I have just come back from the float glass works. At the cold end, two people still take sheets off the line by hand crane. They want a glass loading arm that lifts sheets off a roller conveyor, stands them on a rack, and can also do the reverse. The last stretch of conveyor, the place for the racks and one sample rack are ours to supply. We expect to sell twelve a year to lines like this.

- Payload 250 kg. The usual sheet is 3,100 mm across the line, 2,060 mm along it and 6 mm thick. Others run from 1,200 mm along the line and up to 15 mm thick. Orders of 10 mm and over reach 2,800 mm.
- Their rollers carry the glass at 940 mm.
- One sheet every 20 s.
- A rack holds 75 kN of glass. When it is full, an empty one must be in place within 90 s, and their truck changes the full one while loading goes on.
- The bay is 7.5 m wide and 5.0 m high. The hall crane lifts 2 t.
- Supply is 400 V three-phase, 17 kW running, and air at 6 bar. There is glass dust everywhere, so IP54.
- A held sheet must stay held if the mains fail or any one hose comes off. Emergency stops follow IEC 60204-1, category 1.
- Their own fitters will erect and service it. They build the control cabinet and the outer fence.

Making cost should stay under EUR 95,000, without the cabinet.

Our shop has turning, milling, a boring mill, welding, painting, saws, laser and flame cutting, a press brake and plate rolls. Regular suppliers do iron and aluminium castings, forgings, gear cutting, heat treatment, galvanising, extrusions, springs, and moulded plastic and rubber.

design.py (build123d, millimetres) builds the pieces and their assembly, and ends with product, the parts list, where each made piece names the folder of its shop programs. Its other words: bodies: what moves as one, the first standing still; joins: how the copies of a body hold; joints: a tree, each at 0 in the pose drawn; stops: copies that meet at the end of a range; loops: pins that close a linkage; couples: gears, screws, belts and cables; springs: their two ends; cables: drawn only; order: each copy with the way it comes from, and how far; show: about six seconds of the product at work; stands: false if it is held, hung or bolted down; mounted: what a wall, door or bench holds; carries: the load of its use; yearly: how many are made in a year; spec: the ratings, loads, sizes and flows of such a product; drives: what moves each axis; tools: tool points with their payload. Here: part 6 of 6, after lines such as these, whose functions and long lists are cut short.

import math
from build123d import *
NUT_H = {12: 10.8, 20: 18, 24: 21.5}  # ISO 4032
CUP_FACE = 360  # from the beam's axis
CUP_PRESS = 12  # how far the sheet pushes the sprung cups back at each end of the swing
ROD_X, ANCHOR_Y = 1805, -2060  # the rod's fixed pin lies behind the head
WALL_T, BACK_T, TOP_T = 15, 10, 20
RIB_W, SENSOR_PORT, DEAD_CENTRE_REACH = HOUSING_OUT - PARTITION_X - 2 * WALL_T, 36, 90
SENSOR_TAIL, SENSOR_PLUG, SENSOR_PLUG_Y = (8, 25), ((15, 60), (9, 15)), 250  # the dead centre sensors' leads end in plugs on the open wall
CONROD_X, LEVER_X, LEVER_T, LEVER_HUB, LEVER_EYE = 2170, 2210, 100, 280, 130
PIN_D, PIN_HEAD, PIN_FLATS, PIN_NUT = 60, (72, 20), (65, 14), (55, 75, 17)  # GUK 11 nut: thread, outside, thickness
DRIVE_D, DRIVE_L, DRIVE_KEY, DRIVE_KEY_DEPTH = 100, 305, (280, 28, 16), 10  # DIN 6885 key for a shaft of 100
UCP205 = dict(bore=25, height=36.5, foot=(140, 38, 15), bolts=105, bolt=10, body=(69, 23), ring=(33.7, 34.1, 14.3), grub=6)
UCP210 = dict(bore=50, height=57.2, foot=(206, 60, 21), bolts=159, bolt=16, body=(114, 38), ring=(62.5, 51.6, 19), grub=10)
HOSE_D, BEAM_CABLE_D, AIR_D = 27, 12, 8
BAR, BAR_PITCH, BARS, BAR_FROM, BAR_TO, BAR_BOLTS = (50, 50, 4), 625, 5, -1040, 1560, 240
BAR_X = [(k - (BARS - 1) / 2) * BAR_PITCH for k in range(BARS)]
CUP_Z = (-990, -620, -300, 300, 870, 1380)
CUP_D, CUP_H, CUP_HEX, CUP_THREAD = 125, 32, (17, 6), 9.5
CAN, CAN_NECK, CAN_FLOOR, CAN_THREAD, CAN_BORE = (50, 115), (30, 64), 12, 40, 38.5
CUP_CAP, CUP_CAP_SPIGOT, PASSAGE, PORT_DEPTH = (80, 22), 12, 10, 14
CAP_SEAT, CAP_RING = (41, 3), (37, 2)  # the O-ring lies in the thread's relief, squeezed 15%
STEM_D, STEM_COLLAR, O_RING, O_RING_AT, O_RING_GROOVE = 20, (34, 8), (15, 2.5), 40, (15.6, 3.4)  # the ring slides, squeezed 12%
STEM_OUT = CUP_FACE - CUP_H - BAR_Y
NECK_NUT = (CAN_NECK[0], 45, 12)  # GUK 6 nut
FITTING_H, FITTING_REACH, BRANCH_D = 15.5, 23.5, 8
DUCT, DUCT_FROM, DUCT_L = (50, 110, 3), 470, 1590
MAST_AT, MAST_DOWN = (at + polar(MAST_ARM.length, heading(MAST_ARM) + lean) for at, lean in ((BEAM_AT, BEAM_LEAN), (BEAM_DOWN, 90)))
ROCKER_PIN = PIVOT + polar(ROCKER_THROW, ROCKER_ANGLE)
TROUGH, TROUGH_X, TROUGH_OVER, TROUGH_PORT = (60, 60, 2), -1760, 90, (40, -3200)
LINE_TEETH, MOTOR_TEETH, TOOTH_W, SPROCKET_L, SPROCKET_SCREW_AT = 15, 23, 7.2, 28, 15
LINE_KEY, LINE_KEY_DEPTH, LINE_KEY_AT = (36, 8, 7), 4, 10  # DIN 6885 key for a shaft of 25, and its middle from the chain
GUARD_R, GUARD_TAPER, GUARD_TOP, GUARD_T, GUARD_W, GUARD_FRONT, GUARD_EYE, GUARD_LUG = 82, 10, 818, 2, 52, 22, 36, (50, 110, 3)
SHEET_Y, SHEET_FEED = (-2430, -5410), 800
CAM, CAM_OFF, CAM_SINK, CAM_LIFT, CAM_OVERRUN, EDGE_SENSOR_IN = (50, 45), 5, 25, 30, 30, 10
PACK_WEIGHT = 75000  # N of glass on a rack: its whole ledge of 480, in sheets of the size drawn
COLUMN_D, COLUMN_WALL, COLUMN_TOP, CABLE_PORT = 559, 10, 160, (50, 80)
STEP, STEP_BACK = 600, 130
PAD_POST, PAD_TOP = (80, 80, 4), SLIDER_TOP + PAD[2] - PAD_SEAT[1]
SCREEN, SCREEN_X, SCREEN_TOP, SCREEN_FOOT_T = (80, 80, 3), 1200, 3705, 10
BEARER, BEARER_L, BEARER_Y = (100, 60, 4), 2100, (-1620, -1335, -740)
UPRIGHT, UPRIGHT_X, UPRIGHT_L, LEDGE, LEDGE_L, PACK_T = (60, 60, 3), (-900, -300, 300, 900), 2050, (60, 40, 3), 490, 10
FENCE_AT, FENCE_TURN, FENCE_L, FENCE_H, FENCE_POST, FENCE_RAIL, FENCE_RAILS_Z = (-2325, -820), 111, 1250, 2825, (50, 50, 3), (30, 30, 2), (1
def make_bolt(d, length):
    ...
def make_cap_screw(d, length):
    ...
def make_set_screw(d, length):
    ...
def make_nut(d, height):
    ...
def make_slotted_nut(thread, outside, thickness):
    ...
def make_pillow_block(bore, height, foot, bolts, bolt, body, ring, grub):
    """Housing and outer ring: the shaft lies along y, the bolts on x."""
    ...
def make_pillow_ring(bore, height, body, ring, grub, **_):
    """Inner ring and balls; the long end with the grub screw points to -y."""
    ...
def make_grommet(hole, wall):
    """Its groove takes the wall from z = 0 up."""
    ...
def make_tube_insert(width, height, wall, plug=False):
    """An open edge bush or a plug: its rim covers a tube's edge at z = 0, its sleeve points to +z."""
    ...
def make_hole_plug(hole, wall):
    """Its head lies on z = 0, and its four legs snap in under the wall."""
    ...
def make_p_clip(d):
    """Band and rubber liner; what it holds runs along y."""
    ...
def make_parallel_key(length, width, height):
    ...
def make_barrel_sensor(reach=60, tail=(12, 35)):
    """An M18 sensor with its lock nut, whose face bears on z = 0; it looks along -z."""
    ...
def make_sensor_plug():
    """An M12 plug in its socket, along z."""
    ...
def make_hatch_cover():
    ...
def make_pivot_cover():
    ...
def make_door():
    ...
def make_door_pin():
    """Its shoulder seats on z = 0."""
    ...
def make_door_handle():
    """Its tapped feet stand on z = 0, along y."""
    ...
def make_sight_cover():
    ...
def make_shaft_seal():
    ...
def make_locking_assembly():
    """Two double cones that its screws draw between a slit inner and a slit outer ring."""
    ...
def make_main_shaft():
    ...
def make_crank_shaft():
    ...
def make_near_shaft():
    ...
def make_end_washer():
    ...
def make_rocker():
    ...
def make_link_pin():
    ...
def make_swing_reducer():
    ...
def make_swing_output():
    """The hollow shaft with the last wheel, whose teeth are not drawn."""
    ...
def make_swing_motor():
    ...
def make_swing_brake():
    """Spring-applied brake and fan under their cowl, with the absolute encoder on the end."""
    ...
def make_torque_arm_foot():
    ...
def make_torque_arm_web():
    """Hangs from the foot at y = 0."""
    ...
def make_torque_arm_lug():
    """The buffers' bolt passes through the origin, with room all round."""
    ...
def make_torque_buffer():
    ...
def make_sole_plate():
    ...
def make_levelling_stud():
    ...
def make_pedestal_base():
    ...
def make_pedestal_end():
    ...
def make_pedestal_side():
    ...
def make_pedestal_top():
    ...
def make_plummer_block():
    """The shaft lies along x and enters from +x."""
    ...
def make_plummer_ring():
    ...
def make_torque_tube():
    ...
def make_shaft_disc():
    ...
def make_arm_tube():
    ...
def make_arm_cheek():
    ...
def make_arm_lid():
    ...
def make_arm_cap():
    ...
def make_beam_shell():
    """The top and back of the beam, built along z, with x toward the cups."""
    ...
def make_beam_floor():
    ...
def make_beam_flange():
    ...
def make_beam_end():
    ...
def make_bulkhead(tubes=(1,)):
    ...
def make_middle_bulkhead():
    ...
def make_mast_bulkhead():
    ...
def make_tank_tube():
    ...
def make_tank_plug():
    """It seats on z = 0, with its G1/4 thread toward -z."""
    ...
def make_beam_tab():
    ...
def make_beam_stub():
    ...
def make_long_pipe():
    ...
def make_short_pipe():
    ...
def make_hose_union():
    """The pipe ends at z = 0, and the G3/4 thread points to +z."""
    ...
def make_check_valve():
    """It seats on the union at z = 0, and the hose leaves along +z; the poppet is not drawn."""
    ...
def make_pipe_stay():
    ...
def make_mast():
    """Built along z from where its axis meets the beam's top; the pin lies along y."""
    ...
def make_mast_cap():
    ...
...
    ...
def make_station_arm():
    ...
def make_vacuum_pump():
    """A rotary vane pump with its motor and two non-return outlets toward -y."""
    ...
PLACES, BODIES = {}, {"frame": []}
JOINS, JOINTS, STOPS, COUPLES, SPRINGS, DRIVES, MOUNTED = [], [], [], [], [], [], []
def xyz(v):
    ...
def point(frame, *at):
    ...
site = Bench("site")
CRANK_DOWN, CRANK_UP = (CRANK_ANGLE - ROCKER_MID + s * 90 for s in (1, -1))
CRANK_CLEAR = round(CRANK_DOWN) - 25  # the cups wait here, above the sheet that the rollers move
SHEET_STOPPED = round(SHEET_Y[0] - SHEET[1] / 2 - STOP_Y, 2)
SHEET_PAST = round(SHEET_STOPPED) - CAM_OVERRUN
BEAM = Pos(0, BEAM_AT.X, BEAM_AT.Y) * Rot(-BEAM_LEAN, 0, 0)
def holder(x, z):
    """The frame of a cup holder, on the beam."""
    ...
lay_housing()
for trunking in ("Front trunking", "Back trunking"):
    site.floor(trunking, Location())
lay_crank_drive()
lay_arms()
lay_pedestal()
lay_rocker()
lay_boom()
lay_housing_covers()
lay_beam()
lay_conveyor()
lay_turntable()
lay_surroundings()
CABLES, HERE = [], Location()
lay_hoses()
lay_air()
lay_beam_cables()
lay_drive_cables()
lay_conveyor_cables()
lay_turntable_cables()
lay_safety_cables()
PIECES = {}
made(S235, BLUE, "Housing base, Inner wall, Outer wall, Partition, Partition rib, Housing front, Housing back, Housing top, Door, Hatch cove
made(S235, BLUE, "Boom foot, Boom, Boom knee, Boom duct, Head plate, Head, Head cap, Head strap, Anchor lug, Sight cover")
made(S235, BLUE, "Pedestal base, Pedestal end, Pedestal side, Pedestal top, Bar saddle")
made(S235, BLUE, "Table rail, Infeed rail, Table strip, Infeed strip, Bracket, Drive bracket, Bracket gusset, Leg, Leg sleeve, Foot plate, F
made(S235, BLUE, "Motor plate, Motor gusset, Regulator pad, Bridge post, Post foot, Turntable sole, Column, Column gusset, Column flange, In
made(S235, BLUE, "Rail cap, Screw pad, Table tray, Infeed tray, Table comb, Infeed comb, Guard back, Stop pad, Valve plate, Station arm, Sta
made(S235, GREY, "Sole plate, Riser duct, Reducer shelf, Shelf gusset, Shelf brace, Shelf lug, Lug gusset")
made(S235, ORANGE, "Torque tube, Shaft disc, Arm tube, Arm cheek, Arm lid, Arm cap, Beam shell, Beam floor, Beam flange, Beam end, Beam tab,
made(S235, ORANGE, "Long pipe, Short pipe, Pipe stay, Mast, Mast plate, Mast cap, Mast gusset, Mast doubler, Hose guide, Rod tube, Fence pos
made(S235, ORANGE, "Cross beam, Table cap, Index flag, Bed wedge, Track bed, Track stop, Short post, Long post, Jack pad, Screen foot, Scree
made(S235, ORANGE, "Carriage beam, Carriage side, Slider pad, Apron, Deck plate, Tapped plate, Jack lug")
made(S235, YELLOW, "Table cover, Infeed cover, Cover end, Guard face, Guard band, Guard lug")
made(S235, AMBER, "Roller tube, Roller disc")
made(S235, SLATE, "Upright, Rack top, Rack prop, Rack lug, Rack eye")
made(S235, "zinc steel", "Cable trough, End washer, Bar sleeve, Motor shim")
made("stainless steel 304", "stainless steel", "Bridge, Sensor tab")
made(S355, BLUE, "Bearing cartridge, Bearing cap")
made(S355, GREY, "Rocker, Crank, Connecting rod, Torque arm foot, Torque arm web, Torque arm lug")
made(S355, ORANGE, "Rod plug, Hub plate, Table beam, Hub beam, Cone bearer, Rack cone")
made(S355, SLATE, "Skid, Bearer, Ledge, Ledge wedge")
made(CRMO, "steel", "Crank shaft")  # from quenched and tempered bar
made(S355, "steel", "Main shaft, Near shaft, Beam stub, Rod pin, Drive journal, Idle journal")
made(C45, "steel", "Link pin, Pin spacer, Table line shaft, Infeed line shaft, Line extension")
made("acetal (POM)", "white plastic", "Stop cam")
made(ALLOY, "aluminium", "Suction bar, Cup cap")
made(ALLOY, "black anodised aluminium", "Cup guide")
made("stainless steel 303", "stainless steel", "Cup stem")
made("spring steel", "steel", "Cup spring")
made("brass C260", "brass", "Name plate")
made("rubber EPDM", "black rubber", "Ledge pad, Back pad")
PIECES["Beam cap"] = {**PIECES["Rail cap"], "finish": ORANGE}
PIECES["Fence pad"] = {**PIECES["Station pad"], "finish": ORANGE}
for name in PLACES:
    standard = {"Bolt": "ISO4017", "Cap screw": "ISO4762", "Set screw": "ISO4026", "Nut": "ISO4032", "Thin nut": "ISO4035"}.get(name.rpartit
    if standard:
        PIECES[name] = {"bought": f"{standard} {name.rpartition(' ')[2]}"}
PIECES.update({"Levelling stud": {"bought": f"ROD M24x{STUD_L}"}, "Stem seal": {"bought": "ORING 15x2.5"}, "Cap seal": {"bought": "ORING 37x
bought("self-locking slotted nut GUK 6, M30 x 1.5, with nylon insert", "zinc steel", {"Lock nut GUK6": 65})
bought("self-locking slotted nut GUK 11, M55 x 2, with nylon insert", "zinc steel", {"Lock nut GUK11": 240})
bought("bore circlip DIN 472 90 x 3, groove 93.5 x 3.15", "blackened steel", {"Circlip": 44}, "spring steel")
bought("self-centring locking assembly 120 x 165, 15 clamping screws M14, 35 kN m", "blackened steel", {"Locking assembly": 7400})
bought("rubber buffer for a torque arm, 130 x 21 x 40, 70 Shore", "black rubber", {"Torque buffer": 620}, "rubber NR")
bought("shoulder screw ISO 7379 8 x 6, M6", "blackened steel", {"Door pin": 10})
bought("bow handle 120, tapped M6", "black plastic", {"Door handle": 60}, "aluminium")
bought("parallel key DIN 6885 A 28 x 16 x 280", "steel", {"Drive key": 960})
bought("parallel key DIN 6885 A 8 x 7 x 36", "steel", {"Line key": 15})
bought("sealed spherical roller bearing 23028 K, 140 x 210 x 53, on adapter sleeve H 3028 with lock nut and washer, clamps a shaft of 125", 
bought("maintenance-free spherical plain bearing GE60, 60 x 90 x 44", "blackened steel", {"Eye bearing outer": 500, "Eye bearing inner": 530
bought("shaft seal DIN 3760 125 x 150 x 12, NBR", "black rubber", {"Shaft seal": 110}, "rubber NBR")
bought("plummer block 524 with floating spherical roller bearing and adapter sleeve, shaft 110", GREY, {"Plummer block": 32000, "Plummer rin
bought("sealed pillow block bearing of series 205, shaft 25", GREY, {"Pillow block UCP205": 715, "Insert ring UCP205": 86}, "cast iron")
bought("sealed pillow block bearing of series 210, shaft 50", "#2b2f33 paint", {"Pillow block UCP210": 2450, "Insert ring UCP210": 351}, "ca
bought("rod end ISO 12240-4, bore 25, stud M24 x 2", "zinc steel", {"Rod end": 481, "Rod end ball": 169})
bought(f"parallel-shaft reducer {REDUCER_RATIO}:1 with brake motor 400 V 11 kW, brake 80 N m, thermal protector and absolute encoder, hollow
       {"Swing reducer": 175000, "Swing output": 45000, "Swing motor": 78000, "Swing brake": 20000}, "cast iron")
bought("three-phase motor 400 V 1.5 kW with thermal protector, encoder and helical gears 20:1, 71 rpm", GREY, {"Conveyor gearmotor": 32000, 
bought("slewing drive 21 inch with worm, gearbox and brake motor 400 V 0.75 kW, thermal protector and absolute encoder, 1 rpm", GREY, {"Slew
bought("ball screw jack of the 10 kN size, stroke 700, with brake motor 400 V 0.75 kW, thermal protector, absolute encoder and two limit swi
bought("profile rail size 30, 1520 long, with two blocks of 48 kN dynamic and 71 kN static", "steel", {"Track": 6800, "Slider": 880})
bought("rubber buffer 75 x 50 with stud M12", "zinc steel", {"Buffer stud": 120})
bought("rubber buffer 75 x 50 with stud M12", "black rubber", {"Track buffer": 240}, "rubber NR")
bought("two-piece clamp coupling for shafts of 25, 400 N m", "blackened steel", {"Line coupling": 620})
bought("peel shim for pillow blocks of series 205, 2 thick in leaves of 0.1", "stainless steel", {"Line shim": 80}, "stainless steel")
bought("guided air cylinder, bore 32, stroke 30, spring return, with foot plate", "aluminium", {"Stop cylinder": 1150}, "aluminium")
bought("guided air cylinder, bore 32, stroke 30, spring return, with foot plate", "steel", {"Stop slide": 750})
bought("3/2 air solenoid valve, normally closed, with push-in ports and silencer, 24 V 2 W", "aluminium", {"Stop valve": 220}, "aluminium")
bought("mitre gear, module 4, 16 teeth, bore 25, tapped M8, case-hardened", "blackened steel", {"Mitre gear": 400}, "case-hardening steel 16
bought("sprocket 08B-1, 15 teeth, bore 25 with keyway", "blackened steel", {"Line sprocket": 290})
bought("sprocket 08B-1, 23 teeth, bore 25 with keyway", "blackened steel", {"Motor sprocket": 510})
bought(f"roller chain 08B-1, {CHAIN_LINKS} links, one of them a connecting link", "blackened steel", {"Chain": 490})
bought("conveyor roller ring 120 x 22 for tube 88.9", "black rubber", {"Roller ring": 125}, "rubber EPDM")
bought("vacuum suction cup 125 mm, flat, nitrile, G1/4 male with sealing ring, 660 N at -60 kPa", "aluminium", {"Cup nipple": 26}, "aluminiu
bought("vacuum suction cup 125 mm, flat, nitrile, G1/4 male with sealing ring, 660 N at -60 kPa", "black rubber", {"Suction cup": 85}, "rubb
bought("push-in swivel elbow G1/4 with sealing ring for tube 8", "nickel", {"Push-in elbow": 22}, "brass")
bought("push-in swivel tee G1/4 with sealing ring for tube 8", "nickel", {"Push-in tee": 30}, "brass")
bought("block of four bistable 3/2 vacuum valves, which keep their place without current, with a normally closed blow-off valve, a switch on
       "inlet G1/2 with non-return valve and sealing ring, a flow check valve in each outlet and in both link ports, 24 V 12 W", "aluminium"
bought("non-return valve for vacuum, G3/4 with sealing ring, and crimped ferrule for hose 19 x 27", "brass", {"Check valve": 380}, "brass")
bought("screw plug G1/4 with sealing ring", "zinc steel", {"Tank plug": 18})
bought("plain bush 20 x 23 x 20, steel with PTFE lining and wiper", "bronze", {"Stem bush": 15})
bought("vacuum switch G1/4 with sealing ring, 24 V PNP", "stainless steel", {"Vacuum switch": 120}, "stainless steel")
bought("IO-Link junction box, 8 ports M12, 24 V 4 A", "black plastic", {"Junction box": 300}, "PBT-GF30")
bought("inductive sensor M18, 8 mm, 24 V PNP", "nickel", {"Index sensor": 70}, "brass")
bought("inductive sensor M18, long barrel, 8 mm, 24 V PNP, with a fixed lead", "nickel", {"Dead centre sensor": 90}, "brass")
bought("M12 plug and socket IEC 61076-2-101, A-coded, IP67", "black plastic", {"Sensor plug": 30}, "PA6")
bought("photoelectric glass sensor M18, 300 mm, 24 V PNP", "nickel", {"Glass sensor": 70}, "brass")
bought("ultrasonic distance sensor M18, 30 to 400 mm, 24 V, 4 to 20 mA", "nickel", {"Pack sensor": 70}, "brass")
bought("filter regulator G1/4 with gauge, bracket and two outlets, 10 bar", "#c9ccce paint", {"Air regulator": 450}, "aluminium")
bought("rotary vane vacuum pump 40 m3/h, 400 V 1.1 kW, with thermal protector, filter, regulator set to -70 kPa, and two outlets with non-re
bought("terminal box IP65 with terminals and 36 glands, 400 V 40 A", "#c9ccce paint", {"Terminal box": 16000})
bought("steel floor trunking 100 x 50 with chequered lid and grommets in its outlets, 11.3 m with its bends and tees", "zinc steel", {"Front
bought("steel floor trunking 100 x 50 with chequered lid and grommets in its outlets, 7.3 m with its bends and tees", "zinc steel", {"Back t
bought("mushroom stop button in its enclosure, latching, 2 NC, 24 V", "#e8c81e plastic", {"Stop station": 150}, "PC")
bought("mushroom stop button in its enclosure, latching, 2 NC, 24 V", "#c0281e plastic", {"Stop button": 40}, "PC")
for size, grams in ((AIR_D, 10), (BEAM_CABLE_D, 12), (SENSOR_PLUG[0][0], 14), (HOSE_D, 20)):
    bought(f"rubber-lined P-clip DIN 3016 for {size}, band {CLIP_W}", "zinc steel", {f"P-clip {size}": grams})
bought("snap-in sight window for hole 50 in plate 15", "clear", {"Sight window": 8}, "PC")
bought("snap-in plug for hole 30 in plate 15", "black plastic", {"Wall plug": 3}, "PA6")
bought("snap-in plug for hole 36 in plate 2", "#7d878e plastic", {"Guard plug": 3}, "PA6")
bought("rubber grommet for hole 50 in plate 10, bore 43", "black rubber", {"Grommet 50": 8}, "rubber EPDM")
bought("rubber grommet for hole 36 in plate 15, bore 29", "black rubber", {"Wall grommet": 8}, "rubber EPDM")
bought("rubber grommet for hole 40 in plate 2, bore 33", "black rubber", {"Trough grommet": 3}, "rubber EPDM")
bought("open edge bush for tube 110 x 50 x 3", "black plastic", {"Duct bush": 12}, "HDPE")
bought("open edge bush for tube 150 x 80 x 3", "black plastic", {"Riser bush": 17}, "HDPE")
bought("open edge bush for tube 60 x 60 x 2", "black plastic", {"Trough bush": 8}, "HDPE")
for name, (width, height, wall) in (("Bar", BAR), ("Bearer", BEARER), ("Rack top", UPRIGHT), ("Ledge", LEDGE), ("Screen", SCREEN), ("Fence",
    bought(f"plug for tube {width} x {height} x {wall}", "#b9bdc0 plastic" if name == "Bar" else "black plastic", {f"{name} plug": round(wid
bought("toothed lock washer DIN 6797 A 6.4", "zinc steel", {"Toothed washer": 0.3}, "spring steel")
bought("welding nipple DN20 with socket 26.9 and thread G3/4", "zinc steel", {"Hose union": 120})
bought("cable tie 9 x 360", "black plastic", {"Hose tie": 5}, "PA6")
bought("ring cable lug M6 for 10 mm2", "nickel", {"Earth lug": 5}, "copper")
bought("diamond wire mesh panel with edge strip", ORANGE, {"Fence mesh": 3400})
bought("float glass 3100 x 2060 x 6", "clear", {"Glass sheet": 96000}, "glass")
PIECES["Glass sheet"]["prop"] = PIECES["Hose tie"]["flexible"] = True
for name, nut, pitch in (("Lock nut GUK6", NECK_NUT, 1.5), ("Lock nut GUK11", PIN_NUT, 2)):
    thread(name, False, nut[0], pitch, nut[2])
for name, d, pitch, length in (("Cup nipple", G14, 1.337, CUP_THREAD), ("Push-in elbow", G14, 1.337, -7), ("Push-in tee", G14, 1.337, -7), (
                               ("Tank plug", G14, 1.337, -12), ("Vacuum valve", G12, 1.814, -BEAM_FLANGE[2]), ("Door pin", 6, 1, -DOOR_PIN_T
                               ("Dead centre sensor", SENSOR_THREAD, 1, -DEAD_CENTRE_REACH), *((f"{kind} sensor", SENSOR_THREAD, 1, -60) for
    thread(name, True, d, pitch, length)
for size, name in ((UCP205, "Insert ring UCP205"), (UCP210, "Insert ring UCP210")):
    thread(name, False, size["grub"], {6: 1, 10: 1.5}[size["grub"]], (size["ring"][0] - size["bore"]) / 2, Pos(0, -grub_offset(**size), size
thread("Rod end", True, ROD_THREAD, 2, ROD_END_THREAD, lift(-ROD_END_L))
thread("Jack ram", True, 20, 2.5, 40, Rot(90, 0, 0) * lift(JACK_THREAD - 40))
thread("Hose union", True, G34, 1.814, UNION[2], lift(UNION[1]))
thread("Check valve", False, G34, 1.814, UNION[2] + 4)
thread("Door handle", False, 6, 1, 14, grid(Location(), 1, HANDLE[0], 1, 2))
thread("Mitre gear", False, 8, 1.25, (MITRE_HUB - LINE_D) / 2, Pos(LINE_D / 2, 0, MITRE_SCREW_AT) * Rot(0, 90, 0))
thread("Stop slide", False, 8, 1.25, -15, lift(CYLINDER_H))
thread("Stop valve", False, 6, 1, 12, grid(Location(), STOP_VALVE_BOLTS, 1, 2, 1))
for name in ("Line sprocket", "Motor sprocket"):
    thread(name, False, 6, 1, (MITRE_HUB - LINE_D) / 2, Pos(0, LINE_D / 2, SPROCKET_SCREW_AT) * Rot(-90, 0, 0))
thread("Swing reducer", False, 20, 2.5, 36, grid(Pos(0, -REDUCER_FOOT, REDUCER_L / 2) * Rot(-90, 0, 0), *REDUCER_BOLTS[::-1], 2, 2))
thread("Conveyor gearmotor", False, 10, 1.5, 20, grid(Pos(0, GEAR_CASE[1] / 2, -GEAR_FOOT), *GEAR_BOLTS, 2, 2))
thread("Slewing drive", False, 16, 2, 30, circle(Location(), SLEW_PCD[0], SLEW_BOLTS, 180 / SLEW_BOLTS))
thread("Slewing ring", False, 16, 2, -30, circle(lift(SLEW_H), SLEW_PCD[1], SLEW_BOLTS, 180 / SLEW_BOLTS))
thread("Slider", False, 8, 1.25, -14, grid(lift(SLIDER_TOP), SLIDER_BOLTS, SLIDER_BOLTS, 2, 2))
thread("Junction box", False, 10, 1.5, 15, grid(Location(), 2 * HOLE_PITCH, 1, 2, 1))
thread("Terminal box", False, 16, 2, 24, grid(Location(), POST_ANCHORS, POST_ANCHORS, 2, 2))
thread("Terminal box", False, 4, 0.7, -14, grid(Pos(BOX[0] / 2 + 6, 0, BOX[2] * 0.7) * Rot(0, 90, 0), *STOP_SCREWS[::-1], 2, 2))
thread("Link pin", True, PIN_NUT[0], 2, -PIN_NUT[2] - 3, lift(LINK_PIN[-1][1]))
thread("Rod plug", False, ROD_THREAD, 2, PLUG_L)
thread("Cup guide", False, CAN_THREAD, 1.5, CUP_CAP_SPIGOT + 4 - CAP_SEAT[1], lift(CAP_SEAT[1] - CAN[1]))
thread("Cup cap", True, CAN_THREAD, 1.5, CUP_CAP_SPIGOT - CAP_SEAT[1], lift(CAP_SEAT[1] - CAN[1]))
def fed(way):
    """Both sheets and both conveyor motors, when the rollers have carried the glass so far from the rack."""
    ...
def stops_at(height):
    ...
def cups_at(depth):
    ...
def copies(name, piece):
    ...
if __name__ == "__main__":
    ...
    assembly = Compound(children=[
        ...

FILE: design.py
        *copies("Locking assembly", make_locking_assembly()),  # Locking assembly
        *copies("Link pin", make_link_pin()),  # Link pin
        *copies("Lock nut GUK11", make_slotted_nut(*PIN_NUT)),  # Lock nut GUK11
        *copies("Crank shaft", make_crank_shaft()),  # Crank shaft
        *copies("Drive key", make_parallel_key(*DRIVE_KEY)),  # Drive key
        *copies("Dead centre sensor", make_barrel_sensor(DEAD_CENTRE_REACH)),  # Dead centre sensor
        *copies("Wall grommet", make_grommet(SENSOR_PORT, WALL_T)),  # Wall grommet
        *copies("P-clip 15", make_p_clip(SENSOR_PLUG[0][0])),  # P-clip 15
        *copies("Sensor plug", make_sensor_plug()),  # Sensor plug
        *copies("Swing reducer", make_swing_reducer()),  # Swing reducer
        *copies("Swing output", make_swing_output()),  # Swing output
        *copies("Swing motor", make_swing_motor()),  # Swing motor
        *copies("Swing brake", make_swing_brake()),  # Swing brake
        *copies("End washer", make_end_washer()),  # End washer
        *copies("Bolt M20x110", make_bolt(20, 110)),  # Bolt M20x110
        *copies("Torque arm foot", make_torque_arm_foot()),  # Torque arm foot
        *copies("Torque arm lug", make_torque_arm_lug()),  # Torque arm lug
        *copies("Torque arm web", make_torque_arm_web()),  # Torque arm web
        *copies("Torque buffer", make_torque_buffer()),  # Torque buffer
        *copies("Bolt M20x200", make_bolt(20, 200)),  # Bolt M20x200
        *copies("Bolt M20x50", make_bolt(20, 50)),  # Bolt M20x50
        *copies("Nut M20", make_nut(20, NUT_H[20])),  # Nut M20
        *copies("Sight cover", make_sight_cover()),  # Sight cover
        *copies("Bolt M6x25", make_bolt(6, 25)),  # Bolt M6x25
        *copies("Boom foot", make_boom_foot()),  # Boom foot
        *copies("Boom knee", make_boom_knee()),  # Boom knee
        *copies("Boom", make_boom()),  # Boom
        *copies("Boom duct", make_boom_duct()),  # Boom duct
        *copies("Head plate", make_head_plate()),  # Head plate
        *copies("Head", make_head()),  # Head
        *copies("Head cap", make_head_cap()),  # Head cap
        *copies("Head strap", make_head_strap()),  # Head strap
        *copies("Anchor lug", make_anchor_lug()),  # Anchor lug
        *copies("Rod pin", make_rod_pin()),  # Rod pin
        *copies("Duct bush", make_tube_insert(*DUCT)),  # Duct bush
        *copies("P-clip 12", make_p_clip(BEAM_CABLE_D)),  # P-clip 12
        *copies("P-clip 8", make_p_clip(AIR_D)),  # P-clip 8
        *copies("Bolt M16x40", make_bolt(16, 40)),  # Bolt M16x40
        *copies("Torque tube", make_torque_tube()),  # Torque tube
        *copies("Arm cheek", make_arm_cheek()),  # Arm cheek
        *copies("Arm tube", make_arm_tube()),  # Arm tube
        *copies("Arm lid", make_arm_lid()),  # Arm lid
        *copies("Arm cap", make_arm_cap()),  # Arm cap
        *copies("Near shaft", make_near_shaft()),  # Near shaft
        *copies("Shaft disc", make_shaft_disc()),  # Shaft disc
        *copies("Main shaft", make_main_shaft()),  # Main shaft
        *copies("Sole plate", make_sole_plate()),  # Sole plate
        *copies("Levelling stud", make_levelling_stud()),  # Levelling stud
        *copies("Nut M24", make_nut(24, NUT_H[24])),  # Nut M24
        *copies("Pedestal base", make_pedestal_base()),  # Pedestal base
        *copies("Pedestal end", make_pedestal_end()),  # Pedestal end
        *copies("Pedestal side", make_pedestal_side()),  # Pedestal side
        *copies("Pedestal top", make_pedestal_top()),  # Pedestal top
        *copies("Plummer block", make_plummer_block()),  # Plummer block
        *copies("Plummer ring", make_plummer_ring()),  # Plummer ring
        *copies("Bolt M24x65", make_bolt(24, 65)),  # Bolt M24x65
        *copies("Shaft seal", make_shaft_seal()),  # Shaft seal
        *copies("Rocker", make_rocker()),  # Rocker
        *copies("Door pin", make_door_pin()),  # Door pin
        *copies("Door", make_door()),  # Door
        *copies("Hatch cover", make_hatch_cover()),  # Hatch cover
        *copies("Pivot cover", make_pivot_cover()),  # Pivot cover
        *copies("Door handle", make_door_handle()),  # Door handle
        *copies("Bolt M6x12", make_bolt(6, 12)),  # Bolt M6x12
        *copies("Beam shell", make_beam_shell()),  # Beam shell
        *copies("Beam floor", make_beam_floor()),  # Beam floor
        *copies("Bulkhead", make_bulkhead()),  # Bulkhead
        *copies("Tank tube", make_tank_tube()),  # Tank tube
        *copies("Middle bulkhead", make_middle_bulkhead()),  # Middle bulkhead
        *copies("Mast bulkhead", make_mast_bulkhead()),  # Mast bulkhead
        *copies("Beam end", make_beam_end()),  # Beam end
        *copies("Beam flange", make_beam_flange()),  # Beam flange
        *copies("Beam stub", make_beam_stub()),  # Beam stub
        *copies("Long pipe", make_long_pipe()),  # Long pipe
        *copies("Pipe stay", make_pipe_stay()),  # Pipe stay
        *copies("Hose union", make_hose_union()),  # Hose union
        *copies("Short pipe", make_short_pipe()),  # Short pipe
        *copies("Beam tab", make_beam_tab()),  # Beam tab
        *copies("Mast", make_mast()),  # Mast
        *copies("Mast plate", make_mast_plate()),  # Mast plate
        *copies("Mast cap", make_mast_cap()),  # Mast cap
        *copies("Mast gusset", make_mast_gusset()),  # Mast gusset
        *copies("Hose guide", make_hose_guide()),  # Hose guide
        *copies("P-clip 27", make_p_clip(HOSE_D)),  # P-clip 27
        *copies("Mast doubler", make_mast_doubler()),  # Mast doubler
        *copies("Tank plug", make_tank_plug()),  # Tank plug
        *copies("Check valve", make_check_valve()),  # Check valve
        *copies("Junction box", make_junction_box()),  # Junction box
        *copies("Bolt M10x20", make_bolt(10, 20)),  # Bolt M10x20
        *copies("Vacuum switch", make_vacuum_switch()),  # Vacuum switch
        *copies("Pack sensor", make_barrel_sensor()),  # Pack sensor
        *copies("Bar saddle", make_bar_saddle()),  # Bar saddle
        *copies("Suction bar", make_suction_bar()),  # Suction bar
        *copies("Bar plug", make_tube_insert(*BAR, plug=True)),  # Bar plug
        *copies("Cup guide", make_cup_guide()),  # Cup guide
        *copies("Stem bush", make_stem_bush()),  # Stem bush
        *copies("Lock nut GUK6", make_slotted_nut(*NECK_NUT)),  # Lock nut GUK6
        *copies("Cup stem", make_cup_stem()),  # Cup stem
        *copies("Stem seal", make_o_ring(*O_RING)),  # Stem seal
        *copies("Cup spring", make_cup_spring()),  # Cup spring
        *copies("Cup cap", make_cup_cap()),  # Cup cap
        *copies("Cap seal", make_o_ring(*CAP_RING)),  # Cap seal
        *copies("Push-in elbow", make_fitting([1])),  # Push-in elbow
        *copies("Cup nipple", make_cup_nipple()),  # Cup nipple
        *copies("Suction cup", make_suction_cup()),  # Suction cup
        *copies("Push-in tee", make_fitting([-1, 1])),  # Push-in tee
        *copies("Bar sleeve", make_bar_sleeve()),  # Bar sleeve
        *copies("Bolt M10x60", make_bolt(10, 60)),  # Bolt M10x60
        *copies("Vacuum valve", make_vacuum_valve()),  # Vacuum valve
        *copies("Pillow block UCP210", make_pillow_block(**UCP210)),  # Pillow block UCP210
        *copies("Insert ring UCP210", make_pillow_ring(**UCP210)),  # Insert ring UCP210
        *copies("Set screw M10x10", make_set_screw(10, 10)),  # Set screw M10x10
        *copies("Rod tube", make_rod_tube()),  # Rod tube
        *copies("Rod plug", make_rod_plug()),  # Rod plug
        *copies("Rod end", make_rod_end()),  # Rod end
        *copies("Rod end ball", make_rod_end_ball()),  # Rod end ball
        *copies("Thin nut M24x2", make_nut(24, 12)),  # Thin nut M24x2
        *copies("Hose tie", make_hose_tie()),  # Hose tie
        *copies("Table rail", make_table_rail()),  # Table rail
        *copies("Table strip", make_table_strip()),  # Table strip
        *copies("Bracket", make_bracket()),  # Bracket
        *copies("Drive bracket", make_drive_bracket()),  # Drive bracket
        *copies("Table comb", make_table_comb()),  # Table comb
        *copies("Table tray", make_table_tray()),  # Table tray
        *copies("Bracket gusset", make_bracket_gusset()),  # Bracket gusset
        *copies("Rail cap", make_rail_cap()),  # Rail cap
        *copies("Leg", make_leg()),  # Leg
        *copies("Leg sleeve", make_leg_sleeve()),  # Leg sleeve
        *copies("Foot plate", make_foot_plate()),  # Foot plate
        *copies("Foot tongue", make_foot_tongue()),  # Foot tongue
        *copies("Bolt M12x16", make_bolt(12, 16)),  # Bolt M12x16
        *copies("Guard back", make_guard_back()),  # Guard back
        *copies("Motor plate", make_motor_plate()),  # Motor plate
        *copies("Motor gusset", make_motor_gusset()),  # Motor gusset
        *copies("Regulator pad", make_regulator_pad()),  # Regulator pad
        *copies("Tie", make_tie()),  # Tie
        *copies("Tie plate", make_tie_plate()),  # Tie plate
        *copies("Stop pad", make_stop_pad()),  # Stop pad
        *copies("Valve plate", make_valve_plate()),  # Valve plate
        *copies("Stop cylinder", make_stop_cylinder()),  # Stop cylinder
        *copies("Stop slide", make_stop_slide()),  # Stop slide
        *copies("Stop cam", make_stop_cam()),  # Stop cam
        *copies("Cap screw M8x30", make_cap_screw(8, 30)),  # Cap screw M8x30
        *copies("Glass sensor", make_barrel_sensor()),  # Glass sensor
        *copies("Stop valve", make_stop_valve()),  # Stop valve
        *copies("Bolt M6x16", make_bolt(6, 16)),  # Bolt M6x16
        *copies("Infeed rail", make_infeed_rail()),  # Infeed rail
        *copies("Infeed strip", make_infeed_strip()),  # Infeed strip
        *copies("Infeed comb", make_infeed_comb()),  # Infeed comb
        *copies("Infeed tray", make_infeed_tray()),  # Infeed tray
        *copies("Station arm", make_station_arm()),  # Station arm
        *copies("Station pad", make_station_pad()),  # Station pad
        *copies("Cable trough", make_cable_trough()),  # Cable trough
        *copies("Trough bush", make_tube_insert(*TROUGH)),  # Trough bush
        *copies("Trough grommet", make_grommet(TROUGH_PORT[0], TROUGH[2])),  # Trough grommet
        *copies("Roller tube", make_roller_tube()),  # Roller tube
        *copies("Drive journal", make_drive_journal()),  # Drive journal
        *copies("Roller disc", make_roller_disc()),  # Roller disc
        *copies("Idle journal", make_idle_journal()),  # Idle journal
        *copies("Roller ring", make_roller_ring()),  # Roller ring
        *copies("Pillow block UCP205", make_pillow_block(**UCP205)),  # Pillow block UCP205
        *copies("Insert ring UCP205", make_pillow_ring(**UCP205)),  # Insert ring UCP205
        *copies("Set screw M6x6", make_set_screw(6, 6)),  # Set screw M6x6
        *copies("Mitre gear", make_mitre_gear()),  # Mitre gear
        *copies("Set screw M8x10", make_set_screw(8, 10)),  # Set screw M8x10
        *copies("Bolt M10x30", make_bolt(10, 30)),  # Bolt M10x30
        *copies("Table line shaft", make_table_line_shaft()),  # Table line shaft
        *copies("Line sprocket", make_sprocket(LINE_TEETH)),  # Line sprocket
        *copies("Line key", make_parallel_key(*LINE_KEY)),  # Line key
        *copies("Line coupling", make_line_coupling()),  # Line coupling
        *copies("Line extension", make_line_extension()),  # Line extension
        *copies("Line shim", make_line_shim()),  # Line shim
        *copies("Conveyor gearmotor", make_conveyor_gearmotor()),  # Conveyor gearmotor
        *copies("Conveyor output", make_conveyor_output()),  # Conveyor output
        *copies("Motor sprocket", make_sprocket(MOTOR_TEETH)),  # Motor sprocket
        *copies("Set screw M6x10", make_set_screw(6, 10)),  # Set screw M6x10
        *copies("Motor shim", make_motor_shim()),  # Motor shim
        *copies("Bolt M10x25", make_bolt(10, 25)),  # Bolt M10x25
        *copies("Chain", make_chain()),  # Chain
        *copies("Guard face", make_guard_face()),  # Guard face
        *copies("Guard band", make_guard_band()),  # Guard band
        *copies("Guard lug", make_guard_lug()),  # Guard lug
        *copies("Guard plug", make_hole_plug(GUARD_EYE, GUARD_T)),  # Guard plug
        *copies("Table cover", make_table_cover()),  # Table cover
        *copies("Cover end", make_cover_end()),  # Cover end
        *copies("Infeed line shaft", make_infeed_line_shaft()),  # Infeed line shaft
        *copies("Infeed cover", make_infeed_cover()),  # Infeed cover
        *copies("Air regulator", make_air_regulator()),  # Air regulator
        *copies("Glass sheet", make_glass_sheet()),  # Glass sheet
        *copies("Post foot", make_post_foot()),  # Post foot
        *copies("Bridge post", make_bridge_post()),  # Bridge post
        *copies("Bridge", make_bridge()),  # Bridge
        *copies("Sensor tab", make_sensor_tab()),  # Sensor tab
        *copies("Turntable sole", make_turntable_sole()),  # Turntable sole
        *copies("Column", make_column()),  # Column
        *copies("Column gusset", make_column_gusset()),  # Column gusset
        *copies("Column flange", make_column_flange()),  # Column flange
        *copies("Index post", make_index_post()),  # Index post
        *copies("Index tab", make_index_tab()),  # Index tab
        *copies("Index sensor", make_barrel_sensor()),  # Index sensor
        *copies("Grommet 50", make_grommet(CABLE_PORT[0], COLUMN_WALL)),  # Grommet 50
        *copies("Slewing drive", make_slewing_drive()),  # Slewing drive
        *copies("Slewing ring", make_slewing_ring()),  # Slewing ring
        *copies("Bolt M16x50", make_bolt(16, 50)),  # Bolt M16x50
        *copies("Hub plate", make_hub_plate()),  # Hub plate
        *copies("Hub beam", make_hub_beam()),  # Hub beam
        *copies("Table beam", make_table_beam()),  # Table beam
        *copies("Cross beam", make_cross_beam()),  # Cross beam
        *copies("Table cap", make_table_cap()),  # Table cap
        *copies("Jack pad", make_jack_pad()),  # Jack pad
        *copies("Bed wedge", make_bed_wedge()),  # Bed wedge
        *copies("Track bed", make_track_bed()),  # Track bed
        *copies("Long post", make_long_post()),  # Long post
        *copies("Short post", make_short_post()),  # Short post
        *copies("Index flag", make_index_flag()),  # Index flag
        *copies("Track stop", make_track_stop()),  # Track stop
        *copies("Buffer stud", make_buffer_stud()),  # Buffer stud
        *copies("Track buffer", make_track_buffer()),  # Track buffer
        *copies("Nut M12", make_nut(12, NUT_H[12])),  # Nut M12
        *copies("Stop plug", make_tube_insert(*PAD_POST, plug=True)),  # Stop plug
        *copies("Slider", make_slider()),  # Slider
        *copies("Track", make_track()),  # Track
        *copies("Cap screw M8x25", make_cap_screw(8, 25)),  # Cap screw M8x25
        *copies("Step jack", make_step_jack()),  # Step jack
        *copies("Jack ram", make_jack_ram()),  # Jack ram
        *copies("Carriage beam", make_carriage_beam()),  # Carriage beam
        *copies("Beam cap", make_rail_cap()),  # Beam cap
        *copies("Carriage side", make_carriage_side()),  # Carriage side
        *copies("Cone bearer", make_cone_bearer()),  # Cone bearer
        *copies("Slider pad", make_slider_pad()),  # Slider pad
        *copies("Deck plate", make_deck_plate()),  # Deck plate
        *copies("Tapped plate", make_tapped_plate()),  # Tapped plate
        *copies("Rack cone", make_rack_cone()),  # Rack cone
        *copies("Apron", make_apron()),  # Apron
        *copies("Jack lug", make_jack_lug()),  # Jack lug
        *copies("Screen rail", make_screen_rail()),  # Screen rail
        *copies("Screen foot", make_screen_foot()),  # Screen foot
        *copies("Screen post", make_screen_post()),  # Screen post
        *copies("Screen sheet", make_screen_sheet()),  # Screen sheet
        *copies("Screen plug", make_tube_insert(*SCREEN, plug=True)),  # Screen plug
        *copies("Skid", make_skid()),  # Skid
        *copies("Rack lug", make_rack_lug()),  # Rack lug
        *copies("Rack eye", make_rack_eye()),  # Rack eye
        *copies("Bearer", make_bearer()),  # Bearer
        *copies("Upright", make_upright()),  # Upright
        *copies("Rack top", make_rack_top()),  # Rack top
        *copies("Rack prop", make_rack_prop()),  # Rack prop
        *copies("Ledge wedge", make_ledge_wedge()),  # Ledge wedge
        *copies("Ledge", make_ledge()),  # Ledge
        *copies("Rack top plug", make_tube_insert(*UPRIGHT, plug=True)),  # Rack top plug
        *copies("Bearer plug", make_tube_insert(*BEARER, plug=True)),  # Bearer plug
        *copies("Ledge plug", make_tube_insert(*LEDGE, plug=True)),  # Ledge plug
        *copies("Ledge pad", make_ledge_pad()),  # Ledge pad
        *copies("Back pad", make_back_pad()),  # Back pad
        *copies("Bolt M12x35", make_bolt(12, 35)),  # Bolt M12x35
        *copies("Fence post", make_fence_post()),  # Fence post
        *copies("Fence plug", make_tube_insert(*FENCE_POST, plug=True)),  # Fence plug
        *copies("Fence rail", make_fence_rail()),  # Fence rail
        *copies("Fence mesh", make_fence_mesh()),  # Fence mesh
        *copies("Fence pad", make_station_pad()),  # Fence pad
        *copies("Box post", make_box_post()),  # Box post
        *copies("Terminal box", make_terminal_box()),  # Terminal box
        *copies("Stop station", make_stop_station()),  # Stop station
        *copies("Stop button", make_stop_button()),  # Stop button
        *copies("Cap screw M4x16", make_cap_screw(4, 16)),  # Cap screw M4x16
        *copies("Vacuum pump", make_vacuum_pump()),  # Vacuum pump
    ])

product = {
    "name": "Swing-arm loader and stacker for flat glass",
    "yearly": 12,

    "pieces": PIECES,
    "bodies": BODIES,
    "joins": JOINS,  # bolts and grub screws are set with thread locker, which is not listed
    "joints": JOINTS,
    "stops": STOPS,
    "loops": [{"between": ["conrod", "arms"], "at": xyz((CONROD_X, ROCKER_PIN.X, ROCKER_PIN.Y)), "axis": [1, 0, 0]},
              {"between": ["rod", "beam"], "at": xyz((ROD_X, MAST_AT.X, MAST_AT.Y)), "axis": [1, 0, 0]}],
    "couples": COUPLES,
    "springs": SPRINGS,
    "drives": DRIVES,
    # At a friction of 0.5 the payload needs 5.5 kN of suction at its worst lean, 6.1 kN in a stop on the ramp, and 7.4 kN if the mains fail and the brake
    # closes at full speed. Twenty cups of 770 N at -70 kPa give 2.8, 2.5 and 2.1 times that. If a tank is lost, its blocks' non-return valves close and
    # the link hoses keep all twenty on the other tank. If a hose comes off, its flow check valves close, and seventeen cups or more are left.
    "tools": [{"on": "Beam flange-1", "at": xyz(point(BEAM, 0, CUP_FACE, (CUP_Z[0] + CUP_Z[-1]) / 2)), "payload_kg": 250}],
    "carries": [{"on": [f"Ledge pad-{k + 1}" for k in range(len(UPRIGHT_X))], "newtons": PACK_WEIGHT}],
    # The control cabinet stands apart and is left out; its cables end on the terminals of the terminal box.
    # 400 V three-phase, behind the cabinet's main switch, fuses of 40 A and a type B residual-current breaker, through two contactors that the safety relay holds.
    # Each inverter limits its motor's current and reads its thermal protector and encoder:
    #   swing motor 11 kW, 22 A (peak 34 A): its inverter with a braking resistor; cable 4 x 6 + 2 x 1 mm2, 18 across
    #   its brake, which holds 16 kN m at the crank against the load's 7: a brake output at 400 V; 4 x 1 mm2, 10 across
    #   two conveyor motors 1.5 kW, 3.5 A: an inverter each; 4 x 1.5 + 2 x 0.75 mm2 with the encoder pairs, 12 across
    #   slewing motor and two jack motors 0.75 kW, 2 A: an inverter and a brake output each; 12 and 10 across, with the pairs of
    #   the absolute encoders, and of the jacks' limit switches, which trip 15 beyond the working travel
    # 400 V ahead of the contactors, so that a stop keeps the vacuum: pump 1.1 kW, 2.7 A, on a motor breaker; 4 x 1.5 mm2, 12 across
    # Earth: a core in each motor's and the beam's cable, and leads of 10 mm2 to bare studs on the housing, the conveyor and the turntable
    # 24 V DC, 10 A, from the cabinet's fused supply unit:
    #   swing encoder: the inverter's SSI input; shielded, 8 across
    #   two dead centre sensors, four glass sensors on the bridges and the index sensor: PLC inputs; 3 x 0.34 mm2, 5 across, with M12 plugs
    #   five valve blocks, 0.5 A each while they switch, two tank switches and the pack sensor: a lead each to the beam's junction box;
    #   4 x 1.5 mm2 and the bus pairs, 12 across, from there to the PLC. A pulse throws a vacuum valve, and it stays so without current:
    #   covered cups stay on their tank, bare ones stay shut off, the blow-off stays shut, and the beam's non-return valves keep the tanks.
    #   stop valve, 0.1 A, and two edge sensors: a lead each to the junction box under the rollers, and a cable as the beam's
    #   five stop buttons: both contacts of each in series to the safety relay; 4 x 0.75 mm2, 6 across, the rail's by way of the fence's.
    #   The relay's other inputs take the gate switch and the light curtains of the works' own fence. It stops to IEC 60204-1 category 1: its prompt
    #   contacts have the inverters ramp down in 0.5 s, and its delayed ones drop the contactors and let the brakes close after 0.7 s.
    # Air: the works' supply of 6 bar plugs into the regulator. One hose feeds the stops' valve, the other the blow-off valves that free the cups.
    "cables": CABLES,
    "order": site.steps,
    "show": [{"move": {"crank": CRANK_CLEAR, **fed(SHEET_PAST)}, "seconds": 0.9},
             {"move": stops_at(CAM_LIFT), "seconds": 0.2},
             {"move": fed(SHEET_STOPPED), "seconds": 0.2},
             {"move": {"crank": round(CRANK_DOWN, 1), **cups_at(CUP_PRESS)}, "seconds": 0.4},
             {"move": stops_at(0), "seconds": 0.2},
             {"move": {"crank": round(CRANK_UP, 1), "rack step": CUP_PRESS + 1 - STEP_BACK, **cups_at(0)}, "seconds": 1.4},
             {"move": {"rack step": -STEP_BACK, **cups_at(CUP_PRESS + 0.5)}, "seconds": 0.3},
             {"move": {"crank": 0, "rack step": 0, **cups_at(0)}, "seconds": 0.6},
             {"move": {"crank": CRANK_CLEAR, "rack step": STEP - STEP_BACK, **fed(SHEET_FEED)}, "seconds": 1.1},
             {"move": {"turntable": 180}, "seconds": 1.2}],
    "stands": False,
    "mounted": MOUNTED,
    "spec": {"grams": 5900000, "volts": 400, "watts": 17000, "ip": 54,  # the mass is an estimate, without the glass
             "flows": [{"of": "air", "bar": -0.7, "in": xyz(point(BEAM * holder(BAR_X[-1], CUP_Z[0]), 0, 0, STEM_OUT + CUP_H - 12)),
                        "out": xyz(point(BEAM * holder(BAR_X[-1], CUP_Z[0]), 0, 3 - FITTING_REACH, -CAN[1] - CUP_CAP[1] - FITTING_H)), "bore": 5}]},
}
